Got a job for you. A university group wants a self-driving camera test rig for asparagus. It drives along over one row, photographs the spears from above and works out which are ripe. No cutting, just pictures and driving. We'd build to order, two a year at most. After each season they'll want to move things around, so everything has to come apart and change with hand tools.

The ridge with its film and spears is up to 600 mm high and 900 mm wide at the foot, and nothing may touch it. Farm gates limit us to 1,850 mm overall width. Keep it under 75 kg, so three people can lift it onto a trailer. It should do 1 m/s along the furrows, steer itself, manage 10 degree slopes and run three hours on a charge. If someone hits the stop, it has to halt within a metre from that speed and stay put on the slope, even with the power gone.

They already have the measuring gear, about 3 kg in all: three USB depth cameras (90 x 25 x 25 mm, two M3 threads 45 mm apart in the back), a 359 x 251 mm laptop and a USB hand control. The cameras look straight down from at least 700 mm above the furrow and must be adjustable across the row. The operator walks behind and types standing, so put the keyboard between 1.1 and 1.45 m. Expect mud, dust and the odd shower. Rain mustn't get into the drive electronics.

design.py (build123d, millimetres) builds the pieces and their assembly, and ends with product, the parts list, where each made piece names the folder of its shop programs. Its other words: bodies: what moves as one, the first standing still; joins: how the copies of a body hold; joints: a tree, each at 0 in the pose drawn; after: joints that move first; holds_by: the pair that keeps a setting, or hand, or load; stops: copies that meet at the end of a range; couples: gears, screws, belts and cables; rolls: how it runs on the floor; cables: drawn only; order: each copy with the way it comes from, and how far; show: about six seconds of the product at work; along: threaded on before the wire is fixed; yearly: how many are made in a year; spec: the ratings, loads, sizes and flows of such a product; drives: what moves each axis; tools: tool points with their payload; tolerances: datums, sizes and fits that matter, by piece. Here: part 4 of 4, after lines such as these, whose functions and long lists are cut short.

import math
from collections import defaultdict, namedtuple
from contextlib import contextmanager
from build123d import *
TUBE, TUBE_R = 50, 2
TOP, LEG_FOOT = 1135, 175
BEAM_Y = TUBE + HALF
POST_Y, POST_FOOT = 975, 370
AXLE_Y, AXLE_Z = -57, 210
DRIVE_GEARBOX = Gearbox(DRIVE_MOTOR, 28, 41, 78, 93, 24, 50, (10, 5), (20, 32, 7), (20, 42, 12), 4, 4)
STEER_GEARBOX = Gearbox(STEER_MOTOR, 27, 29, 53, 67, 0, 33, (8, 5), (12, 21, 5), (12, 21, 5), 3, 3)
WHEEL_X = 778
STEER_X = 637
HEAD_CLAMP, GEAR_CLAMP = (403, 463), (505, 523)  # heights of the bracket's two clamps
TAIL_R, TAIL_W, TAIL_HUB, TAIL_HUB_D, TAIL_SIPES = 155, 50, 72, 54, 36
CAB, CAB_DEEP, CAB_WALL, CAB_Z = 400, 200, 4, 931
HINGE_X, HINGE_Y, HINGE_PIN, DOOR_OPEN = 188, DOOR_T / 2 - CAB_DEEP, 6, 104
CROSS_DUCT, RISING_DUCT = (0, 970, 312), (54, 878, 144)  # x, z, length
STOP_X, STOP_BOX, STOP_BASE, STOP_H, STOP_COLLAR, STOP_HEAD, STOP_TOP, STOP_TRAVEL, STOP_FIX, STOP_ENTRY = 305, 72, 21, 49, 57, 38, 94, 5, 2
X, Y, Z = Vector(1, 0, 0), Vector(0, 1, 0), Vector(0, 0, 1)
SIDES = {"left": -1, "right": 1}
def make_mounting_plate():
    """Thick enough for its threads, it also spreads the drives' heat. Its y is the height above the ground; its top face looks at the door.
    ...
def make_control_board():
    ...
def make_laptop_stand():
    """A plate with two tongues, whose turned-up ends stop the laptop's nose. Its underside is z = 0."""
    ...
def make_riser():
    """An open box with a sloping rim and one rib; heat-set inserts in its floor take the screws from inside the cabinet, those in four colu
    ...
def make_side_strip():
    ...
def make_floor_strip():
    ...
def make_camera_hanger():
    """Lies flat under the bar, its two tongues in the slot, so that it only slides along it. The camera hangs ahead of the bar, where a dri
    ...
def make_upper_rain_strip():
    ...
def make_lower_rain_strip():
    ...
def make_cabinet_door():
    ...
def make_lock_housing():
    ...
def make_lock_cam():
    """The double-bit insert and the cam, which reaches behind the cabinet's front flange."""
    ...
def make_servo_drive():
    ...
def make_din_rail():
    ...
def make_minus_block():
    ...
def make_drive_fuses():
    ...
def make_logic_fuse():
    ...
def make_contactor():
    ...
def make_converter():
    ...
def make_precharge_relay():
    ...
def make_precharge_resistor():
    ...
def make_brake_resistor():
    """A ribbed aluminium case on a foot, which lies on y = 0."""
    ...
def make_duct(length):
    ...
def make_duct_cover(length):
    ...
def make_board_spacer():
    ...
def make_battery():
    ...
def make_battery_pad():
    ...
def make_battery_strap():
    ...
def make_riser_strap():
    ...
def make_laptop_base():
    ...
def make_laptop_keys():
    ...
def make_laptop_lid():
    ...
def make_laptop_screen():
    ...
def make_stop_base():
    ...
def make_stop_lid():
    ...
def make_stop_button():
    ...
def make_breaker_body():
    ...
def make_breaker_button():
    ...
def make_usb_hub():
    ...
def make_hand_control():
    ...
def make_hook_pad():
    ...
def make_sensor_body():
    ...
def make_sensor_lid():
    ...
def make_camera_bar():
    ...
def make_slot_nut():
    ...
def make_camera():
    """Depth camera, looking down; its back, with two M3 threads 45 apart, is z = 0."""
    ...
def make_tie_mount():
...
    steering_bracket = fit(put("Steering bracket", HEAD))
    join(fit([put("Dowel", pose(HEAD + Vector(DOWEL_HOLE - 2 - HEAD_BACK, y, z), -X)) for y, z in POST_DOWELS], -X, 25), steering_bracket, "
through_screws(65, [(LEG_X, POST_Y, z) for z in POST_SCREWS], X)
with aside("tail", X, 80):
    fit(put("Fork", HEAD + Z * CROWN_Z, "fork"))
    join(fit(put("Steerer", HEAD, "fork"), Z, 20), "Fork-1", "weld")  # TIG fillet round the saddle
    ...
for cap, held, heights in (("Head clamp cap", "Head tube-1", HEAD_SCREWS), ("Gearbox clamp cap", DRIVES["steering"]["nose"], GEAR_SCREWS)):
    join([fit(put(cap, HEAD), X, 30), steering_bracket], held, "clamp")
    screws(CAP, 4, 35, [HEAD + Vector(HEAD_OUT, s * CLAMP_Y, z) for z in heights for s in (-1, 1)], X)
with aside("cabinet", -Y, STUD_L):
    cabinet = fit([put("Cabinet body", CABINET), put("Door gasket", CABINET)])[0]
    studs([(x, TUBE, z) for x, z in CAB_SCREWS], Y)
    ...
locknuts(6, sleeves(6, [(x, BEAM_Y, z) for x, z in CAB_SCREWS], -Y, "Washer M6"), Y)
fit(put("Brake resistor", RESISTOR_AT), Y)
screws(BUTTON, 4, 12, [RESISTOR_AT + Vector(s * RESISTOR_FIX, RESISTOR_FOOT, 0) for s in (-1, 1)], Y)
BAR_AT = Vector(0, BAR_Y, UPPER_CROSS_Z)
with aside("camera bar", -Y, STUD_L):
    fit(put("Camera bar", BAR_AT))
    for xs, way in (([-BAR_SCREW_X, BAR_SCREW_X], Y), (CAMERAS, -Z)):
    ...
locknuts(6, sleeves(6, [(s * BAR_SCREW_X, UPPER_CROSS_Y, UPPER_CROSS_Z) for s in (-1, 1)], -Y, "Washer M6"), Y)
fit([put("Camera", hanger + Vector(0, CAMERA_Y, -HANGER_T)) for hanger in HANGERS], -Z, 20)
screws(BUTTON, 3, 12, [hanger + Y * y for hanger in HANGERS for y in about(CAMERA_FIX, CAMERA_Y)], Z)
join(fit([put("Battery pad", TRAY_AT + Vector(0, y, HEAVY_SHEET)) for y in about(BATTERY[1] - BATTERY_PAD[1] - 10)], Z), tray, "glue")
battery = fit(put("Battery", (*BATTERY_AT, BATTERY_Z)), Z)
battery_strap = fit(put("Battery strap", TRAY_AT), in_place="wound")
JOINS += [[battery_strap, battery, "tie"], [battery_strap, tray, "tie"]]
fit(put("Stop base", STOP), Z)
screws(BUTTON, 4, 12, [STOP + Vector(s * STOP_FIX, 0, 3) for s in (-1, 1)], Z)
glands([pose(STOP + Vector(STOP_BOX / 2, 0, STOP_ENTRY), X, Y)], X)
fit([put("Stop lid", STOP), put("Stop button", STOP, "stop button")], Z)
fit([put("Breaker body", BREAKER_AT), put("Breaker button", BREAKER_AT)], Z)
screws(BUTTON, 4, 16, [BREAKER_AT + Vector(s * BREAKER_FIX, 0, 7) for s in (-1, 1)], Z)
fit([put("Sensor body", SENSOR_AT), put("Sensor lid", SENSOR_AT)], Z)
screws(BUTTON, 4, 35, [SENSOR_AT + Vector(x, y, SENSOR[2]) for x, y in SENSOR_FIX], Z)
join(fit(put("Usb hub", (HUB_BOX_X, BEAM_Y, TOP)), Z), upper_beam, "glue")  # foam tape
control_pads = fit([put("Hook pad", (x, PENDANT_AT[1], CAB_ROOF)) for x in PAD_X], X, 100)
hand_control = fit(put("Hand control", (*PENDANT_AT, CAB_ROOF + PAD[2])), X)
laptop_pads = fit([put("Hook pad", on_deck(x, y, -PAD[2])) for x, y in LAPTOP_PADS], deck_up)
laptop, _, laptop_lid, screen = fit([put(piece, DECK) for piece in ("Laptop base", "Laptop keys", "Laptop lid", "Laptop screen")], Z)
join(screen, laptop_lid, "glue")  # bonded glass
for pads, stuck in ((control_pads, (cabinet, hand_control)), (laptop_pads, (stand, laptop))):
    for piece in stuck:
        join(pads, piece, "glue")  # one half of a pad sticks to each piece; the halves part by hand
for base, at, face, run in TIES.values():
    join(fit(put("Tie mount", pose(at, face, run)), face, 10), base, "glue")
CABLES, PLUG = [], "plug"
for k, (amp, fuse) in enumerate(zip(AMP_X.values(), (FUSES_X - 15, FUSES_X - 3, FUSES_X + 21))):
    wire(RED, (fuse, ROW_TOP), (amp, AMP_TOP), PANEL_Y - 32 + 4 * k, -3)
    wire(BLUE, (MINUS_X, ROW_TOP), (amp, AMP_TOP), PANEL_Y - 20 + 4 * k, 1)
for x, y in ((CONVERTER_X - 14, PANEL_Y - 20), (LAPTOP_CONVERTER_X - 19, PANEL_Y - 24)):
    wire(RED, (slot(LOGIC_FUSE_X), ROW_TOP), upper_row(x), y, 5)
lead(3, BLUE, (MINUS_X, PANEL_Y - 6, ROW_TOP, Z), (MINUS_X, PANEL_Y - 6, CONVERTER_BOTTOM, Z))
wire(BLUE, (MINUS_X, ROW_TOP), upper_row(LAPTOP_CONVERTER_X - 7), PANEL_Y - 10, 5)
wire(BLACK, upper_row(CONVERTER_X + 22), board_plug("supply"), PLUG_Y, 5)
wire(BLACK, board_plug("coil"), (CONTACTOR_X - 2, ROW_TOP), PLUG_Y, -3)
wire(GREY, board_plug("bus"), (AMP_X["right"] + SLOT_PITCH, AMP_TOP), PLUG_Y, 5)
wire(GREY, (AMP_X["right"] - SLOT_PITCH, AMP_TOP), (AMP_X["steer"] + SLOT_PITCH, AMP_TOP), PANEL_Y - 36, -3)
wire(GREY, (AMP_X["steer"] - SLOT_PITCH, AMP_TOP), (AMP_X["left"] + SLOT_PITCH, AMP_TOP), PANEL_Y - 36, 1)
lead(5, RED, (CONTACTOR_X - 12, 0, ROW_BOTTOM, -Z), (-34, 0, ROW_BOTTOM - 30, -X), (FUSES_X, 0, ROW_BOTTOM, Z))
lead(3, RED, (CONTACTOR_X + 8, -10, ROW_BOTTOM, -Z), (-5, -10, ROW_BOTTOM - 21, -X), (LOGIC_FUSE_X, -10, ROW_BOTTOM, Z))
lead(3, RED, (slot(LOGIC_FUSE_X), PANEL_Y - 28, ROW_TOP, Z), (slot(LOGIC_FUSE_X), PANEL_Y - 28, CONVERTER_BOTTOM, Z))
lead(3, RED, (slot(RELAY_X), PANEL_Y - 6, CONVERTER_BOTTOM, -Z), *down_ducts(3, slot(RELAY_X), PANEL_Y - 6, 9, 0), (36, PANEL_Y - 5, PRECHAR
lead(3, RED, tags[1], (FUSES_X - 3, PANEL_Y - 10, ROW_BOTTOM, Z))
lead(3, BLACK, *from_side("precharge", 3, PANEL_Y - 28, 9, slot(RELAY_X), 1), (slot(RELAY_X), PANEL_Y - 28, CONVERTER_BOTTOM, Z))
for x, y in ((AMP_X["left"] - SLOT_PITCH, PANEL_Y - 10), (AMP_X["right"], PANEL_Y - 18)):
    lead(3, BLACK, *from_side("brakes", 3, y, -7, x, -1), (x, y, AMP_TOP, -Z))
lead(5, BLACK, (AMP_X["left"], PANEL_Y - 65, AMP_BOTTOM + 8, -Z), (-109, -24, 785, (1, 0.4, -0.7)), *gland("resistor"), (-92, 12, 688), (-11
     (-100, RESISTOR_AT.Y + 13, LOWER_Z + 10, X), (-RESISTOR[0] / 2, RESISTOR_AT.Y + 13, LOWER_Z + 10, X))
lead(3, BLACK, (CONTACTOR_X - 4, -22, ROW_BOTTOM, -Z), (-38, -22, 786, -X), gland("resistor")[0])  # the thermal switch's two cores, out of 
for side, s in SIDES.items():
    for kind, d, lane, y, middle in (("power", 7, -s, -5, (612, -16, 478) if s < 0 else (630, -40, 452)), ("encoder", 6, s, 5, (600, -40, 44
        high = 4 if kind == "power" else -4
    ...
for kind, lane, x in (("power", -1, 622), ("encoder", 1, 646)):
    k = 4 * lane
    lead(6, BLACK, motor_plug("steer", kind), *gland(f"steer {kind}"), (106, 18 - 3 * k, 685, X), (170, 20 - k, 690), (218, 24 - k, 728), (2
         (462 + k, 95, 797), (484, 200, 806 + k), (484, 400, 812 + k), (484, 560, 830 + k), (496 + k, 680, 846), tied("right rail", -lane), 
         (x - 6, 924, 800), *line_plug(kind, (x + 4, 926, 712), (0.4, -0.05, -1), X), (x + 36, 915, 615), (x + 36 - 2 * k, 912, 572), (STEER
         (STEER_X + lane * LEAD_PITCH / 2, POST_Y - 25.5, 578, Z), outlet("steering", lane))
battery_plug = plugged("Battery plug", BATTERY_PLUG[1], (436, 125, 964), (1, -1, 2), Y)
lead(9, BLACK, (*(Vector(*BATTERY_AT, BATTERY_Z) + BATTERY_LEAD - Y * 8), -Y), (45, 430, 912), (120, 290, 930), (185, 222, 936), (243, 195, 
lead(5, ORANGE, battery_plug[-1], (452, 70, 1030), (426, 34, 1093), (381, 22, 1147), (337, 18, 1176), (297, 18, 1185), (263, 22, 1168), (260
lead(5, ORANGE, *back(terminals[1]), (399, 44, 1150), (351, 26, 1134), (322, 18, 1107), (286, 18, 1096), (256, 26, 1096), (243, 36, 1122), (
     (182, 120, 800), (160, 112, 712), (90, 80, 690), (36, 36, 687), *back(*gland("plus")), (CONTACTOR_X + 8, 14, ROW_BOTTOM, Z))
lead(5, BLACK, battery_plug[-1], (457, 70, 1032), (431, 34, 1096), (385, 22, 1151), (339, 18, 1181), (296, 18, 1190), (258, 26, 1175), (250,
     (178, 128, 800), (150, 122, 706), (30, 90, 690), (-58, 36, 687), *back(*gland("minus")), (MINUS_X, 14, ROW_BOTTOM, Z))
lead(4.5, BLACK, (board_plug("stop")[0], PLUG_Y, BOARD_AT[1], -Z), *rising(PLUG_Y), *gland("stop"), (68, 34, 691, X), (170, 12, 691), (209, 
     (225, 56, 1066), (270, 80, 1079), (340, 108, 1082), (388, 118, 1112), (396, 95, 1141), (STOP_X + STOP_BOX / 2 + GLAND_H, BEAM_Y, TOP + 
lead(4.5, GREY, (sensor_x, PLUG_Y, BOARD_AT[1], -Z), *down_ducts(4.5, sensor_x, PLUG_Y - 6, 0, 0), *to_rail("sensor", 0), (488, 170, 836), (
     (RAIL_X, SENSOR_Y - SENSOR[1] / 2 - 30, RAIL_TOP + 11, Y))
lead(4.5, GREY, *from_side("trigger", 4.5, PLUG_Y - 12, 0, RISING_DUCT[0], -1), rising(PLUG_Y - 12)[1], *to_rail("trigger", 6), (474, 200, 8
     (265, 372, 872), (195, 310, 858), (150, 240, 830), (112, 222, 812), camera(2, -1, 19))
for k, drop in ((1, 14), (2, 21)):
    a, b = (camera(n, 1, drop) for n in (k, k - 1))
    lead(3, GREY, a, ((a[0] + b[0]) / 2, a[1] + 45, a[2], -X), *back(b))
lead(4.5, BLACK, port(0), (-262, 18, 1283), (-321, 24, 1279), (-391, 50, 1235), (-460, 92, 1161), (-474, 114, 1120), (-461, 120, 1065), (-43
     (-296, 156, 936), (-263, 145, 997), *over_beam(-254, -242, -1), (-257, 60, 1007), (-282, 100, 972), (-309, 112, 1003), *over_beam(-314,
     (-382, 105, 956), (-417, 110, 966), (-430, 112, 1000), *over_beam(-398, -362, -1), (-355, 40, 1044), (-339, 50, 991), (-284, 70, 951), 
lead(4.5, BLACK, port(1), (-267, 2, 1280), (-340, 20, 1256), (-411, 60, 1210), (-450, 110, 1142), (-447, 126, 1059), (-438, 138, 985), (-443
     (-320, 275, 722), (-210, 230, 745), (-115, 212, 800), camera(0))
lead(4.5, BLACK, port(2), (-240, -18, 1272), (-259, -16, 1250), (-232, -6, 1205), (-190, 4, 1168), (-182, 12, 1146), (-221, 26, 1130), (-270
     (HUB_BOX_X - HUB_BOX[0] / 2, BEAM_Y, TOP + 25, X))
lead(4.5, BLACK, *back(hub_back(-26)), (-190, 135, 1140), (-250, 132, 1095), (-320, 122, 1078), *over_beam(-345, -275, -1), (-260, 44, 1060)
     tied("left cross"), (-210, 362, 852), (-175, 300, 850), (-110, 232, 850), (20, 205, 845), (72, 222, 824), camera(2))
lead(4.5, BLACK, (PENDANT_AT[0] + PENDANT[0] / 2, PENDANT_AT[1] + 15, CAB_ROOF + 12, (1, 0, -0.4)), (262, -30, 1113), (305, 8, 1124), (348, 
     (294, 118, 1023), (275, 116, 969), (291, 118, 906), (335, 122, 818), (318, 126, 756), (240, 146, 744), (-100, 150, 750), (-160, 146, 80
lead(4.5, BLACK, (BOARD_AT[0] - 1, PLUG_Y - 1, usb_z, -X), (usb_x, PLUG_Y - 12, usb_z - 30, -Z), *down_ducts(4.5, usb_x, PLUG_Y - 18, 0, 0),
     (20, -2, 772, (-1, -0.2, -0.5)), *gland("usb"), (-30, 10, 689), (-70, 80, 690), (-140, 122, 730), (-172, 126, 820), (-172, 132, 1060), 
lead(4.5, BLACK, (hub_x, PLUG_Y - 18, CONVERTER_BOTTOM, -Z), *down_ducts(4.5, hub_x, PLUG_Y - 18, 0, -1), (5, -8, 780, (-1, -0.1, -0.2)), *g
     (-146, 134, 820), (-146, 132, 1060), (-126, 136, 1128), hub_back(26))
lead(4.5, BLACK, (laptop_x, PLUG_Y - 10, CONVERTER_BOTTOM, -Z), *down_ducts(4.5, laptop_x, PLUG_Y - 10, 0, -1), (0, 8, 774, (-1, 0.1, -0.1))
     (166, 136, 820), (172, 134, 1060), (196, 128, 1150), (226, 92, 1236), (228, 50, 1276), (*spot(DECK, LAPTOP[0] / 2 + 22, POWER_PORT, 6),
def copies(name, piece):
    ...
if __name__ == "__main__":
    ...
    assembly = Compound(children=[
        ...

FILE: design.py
        *copies("Sealing washer", make_washer(*WASHERS["Sealing washer"])),  # Sealing washer
        *copies("Riser", make_riser()),  # Riser
        *copies("Insert", make_insert(5)),  # Insert
        *copies("Stand insert", make_insert(4)),  # Stand insert
        *copies("Laptop stand", make_laptop_stand()),  # Laptop stand
        *copies("Riser strap", make_riser_strap()),  # Riser strap
        *copies("Button screw M5x16", make_screw(BUTTON, 5, 16)),  # Button screw M5x16
        *copies("Mounting plate", make_mounting_plate()),  # Mounting plate
        *copies("Din rail", make_din_rail()),  # Din rail
        *copies("Button screw M4x8", make_screw(BUTTON, 4, 8)),  # Button screw M4x8
        *copies("Minus block", make_minus_block()),  # Minus block
        *copies("Drive fuses", make_drive_fuses()),  # Drive fuses
        *copies("Logic fuse", make_logic_fuse()),  # Logic fuse
        *copies("Contactor", make_contactor()),  # Contactor
        *copies("Converter", make_converter()),  # Converter
        *copies("Laptop converter", make_converter()),  # Laptop converter
        *copies("Precharge relay", make_precharge_relay()),  # Precharge relay
        *copies("Precharge resistor", make_precharge_resistor()),  # Precharge resistor
        *copies("Servo drive", make_servo_drive()),  # Servo drive
        *copies("Button screw M4x10", make_screw(BUTTON, 4, 10)),  # Button screw M4x10
        *copies("Cross duct", make_duct(CROSS_DUCT[2])),  # Cross duct
        *copies("Rising duct", make_duct(RISING_DUCT[2])),  # Rising duct
        *copies("Cross duct cover", make_duct_cover(CROSS_DUCT[2])),  # Cross duct cover
        *copies("Rising duct cover", make_duct_cover(RISING_DUCT[2])),  # Rising duct cover
        *copies("Board spacer", make_board_spacer()),  # Board spacer
        *copies("Control board", make_control_board()),  # Control board
        *copies("Button screw M3x6", make_screw(BUTTON, 3, 6)),  # Button screw M3x6
        *copies("Button screw M6x16", make_screw(BUTTON, 6, 16)),  # Button screw M6x16
        *copies("Lock housing", make_lock_housing()),  # Lock housing
        *copies("Lock cam", make_lock_cam()),  # Lock cam
        *copies("Cabinet door", make_cabinet_door()),  # Cabinet door
        *copies("Upper rain strip", make_upper_rain_strip()),  # Upper rain strip
        *copies("Lower rain strip", make_lower_rain_strip()),  # Lower rain strip
        *copies("Side strip", make_side_strip()),  # Side strip
        *copies("Floor strip", make_floor_strip()),  # Floor strip
        *copies("Locknut M6", make_locknut(6)),  # Locknut M6
        *copies("Brake resistor", make_brake_resistor()),  # Brake resistor

        *copies("Camera bar", make_camera_bar()),  # Camera bar
        *copies("Slot nut", make_slot_nut()),  # Slot nut
        *copies("Camera hanger", make_camera_hanger()),  # Camera hanger
        *copies("Camera", make_camera()),  # Camera
        *copies("Button screw M3x12", make_screw(BUTTON, 3, 12)),  # Button screw M3x12
        *copies("Cap screw M6x20", make_screw(CAP, 6, 20)),  # Cap screw M6x20
        *copies("Battery pad", make_battery_pad()),  # Battery pad
        *copies("Battery", make_battery()),  # Battery
        *copies("Battery strap", make_battery_strap()),  # Battery strap
        *copies("Stop base", make_stop_base()),  # Stop base
        *copies("Button screw M4x12", make_screw(BUTTON, 4, 12)),  # Button screw M4x12
        *copies("Stop lid", make_stop_lid()),  # Stop lid
        *copies("Stop button", make_stop_button()),  # Stop button
        *copies("Breaker body", make_breaker_body()),  # Breaker body
        *copies("Breaker button", make_breaker_button()),  # Breaker button
        *copies("Button screw M4x16", make_screw(BUTTON, 4, 16)),  # Button screw M4x16
        *copies("Sensor body", make_sensor_body()),  # Sensor body
        *copies("Sensor lid", make_sensor_lid()),  # Sensor lid
        *copies("Button screw M4x35", make_screw(BUTTON, 4, 35)),  # Button screw M4x35
        *copies("Usb hub", make_usb_hub()),  # Usb hub
        *copies("Hook pad", make_hook_pad()),  # Hook pad
        *copies("Hand control", make_hand_control()),  # Hand control
        *copies("Laptop base", make_laptop_base()),  # Laptop base
        *copies("Laptop keys", make_laptop_keys()),  # Laptop keys
        *copies("Laptop lid", make_laptop_lid()),  # Laptop lid
        *copies("Laptop screen", make_laptop_screen()),  # Laptop screen
        *copies("Tie mount", make_tie_mount()),  # Tie mount
        *copies("Power plug", make_power_plug()),  # Power plug
        *copies("Encoder plug", make_encoder_plug()),  # Encoder plug
        *copies("Battery plug", make_battery_plug()),  # Battery plug
    ])


def geared(name, joint, g, axis):
    """The rotor and the first carrier of a drive, which follow its joint."""
    parts = DRIVES[name]
    joints = [{"name": f"{name} {body}", "type": "hinge", "on": "frame", "moves": f"{name} {body}", "at": list(parts["at"].position), "axis": list(axis)} for body in ("rotor", "carrier")]
    couples = [{"follows": f"{name} rotor", "drive": f"{name} carrier", "ratio": g.stages[0], "between": [parts["input"], parts["carrier"]], "unit": True},
               {"follows": f"{name} carrier", "drive": joint, "ratio": g.stages[1], "between": [parts["carrier"], parts["shaft"]], "unit": True}]
    return joints, couples


GEARED = [geared("left", "left wheel", DRIVE_GEARBOX, X), geared("right", "right wheel", DRIVE_GEARBOX, X), geared("steering", "steering", STEER_GEARBOX, Z)]

product = {
    "name": "Asparagus field camera test rig",
    "yearly": 2,
    "pieces": PIECES,
    "bodies": BODIES,
    "joins": JOINS,
    "joints": [
        *[{"name": f"{side} wheel", "type": "hinge", "on": "frame", "moves": f"{side} wheel", "at": [s * WHEEL_X, AXLE_Y, AXLE_Z], "axis": [1, 0, 0]} for side, s in SIDES.items()],
        {"name": "steering", "type": "hinge", "on": "frame", "moves": "fork", "at": [STEER_X, POST_Y, HEAD_CLAMP[0]], "axis": [0, 0, 1]},
        {"name": "tail wheel", "type": "hinge", "on": "fork", "moves": "tail wheel", "at": [STEER_X, POST_Y, TAIL_R], "axis": [1, 0, 0]},
        *[joint for joints, _ in GEARED for joint in joints],
        {"name": "door", "type": "hinge", "on": "frame", "moves": "door", "at": [HINGE_X, TUBE + HINGE_Y, CAB_Z], "axis": [0, 0, 1], "range": [0, DOOR_OPEN],
         "after": {lock: 90 for lock in LOCKS}, "holds_by": "hand"},
        *[{"name": lock, "type": "hinge", "on": "door", "moves": lock, "at": list(at), "axis": [0, -1, 0], "range": [0, 90], "holds_by": [f"Lock cam-{k + 1}", f"Lock housing-{k + 1}"]}
          for k, (lock, at) in enumerate(LOCKS.items())],
        {"name": "stop button", "type": "slide", "on": "frame", "moves": "stop button", "at": [STOP_X, BEAM_Y, TOP + STOP_TOP], "axis": [0, 0, -1], "range": [0, STOP_TRAVEL],
         "holds_by": ["Stop button-1", "Stop lid-1"]},
    ],
    "stops": [{"joint": "door", "at": DOOR_OPEN, "between": ["Cabinet door-1", "Cabinet body-1"]},
              *[{"joint": "stop button", "at": at, "between": ["Stop button-1", "Stop lid-1"]} for at in (0, STOP_TRAVEL)]],
    "couples": [couple for _, couples in GEARED for couple in couples],
    # Wheels: 1.27 N m x 50 x 0.94 is 60 N m, which the drives limit to the gearbox's 40 and 64. Steering: 0.32 N m x 40 x 0.9.
    "drives": [*[{"joint": f"{side} wheel", "by": [DRIVES[side]["stator"], DRIVES[side]["rotor"]], "rated": 40, "peak": 64, "speed": 360, "brake": True} for side in SIDES],
               {"joint": "steering", "by": [DRIVES["steering"]["stator"], DRIVES["steering"]["rotor"]], "rated": 11, "peak": 18, "speed": 450, "brake": False}],
    "tools": [{"on": "Camera bar-1", "at": list(BAR_AT), "payload_kg": 3}],
    "rolls": {"along": [0, 1, 0], "wheels": [*[[f"{side} wheel", DRIVES[side]["tyre"]] for side in SIDES], ["tail wheel", "Tail tyre-1"]]},
    "tolerances": {"together": [["Drive arm", "Gearbox plate"]]},
    "cables": CABLES,
    "order": ORDER,
    "show": [{"move": {"roll": 1300}, "seconds": 2}, {"move": {"steering": 35, "roll": 1600}, "seconds": 0.8}, {"move": {"steering": -35, "roll": 1900}, "seconds": 1},
             {"move": {"steering": 0, "roll": 2600}, "seconds": 1.2}, {"move": {"stop button": STOP_TRAVEL}, "seconds": 0.2},
             {"move": {lock: 90 for lock in LOCKS}, "seconds": 0.4}, {"move": {"door": 100}, "seconds": 1.2}],
    "spec": {"grams": 60000,
             "volts": 51.2, "watts": 900, "run_hours": 3,  # 920 Wh at 300 W: 240 to drive at 1 m/s in the field, 45 for laptop and cameras, 15 for brakes and contactor
             "loads": [*[{"joint": f"{side} wheel", "newton_metres": 64} for side in SIDES], {"joint": "steering", "newton_metres": 18}]},
}
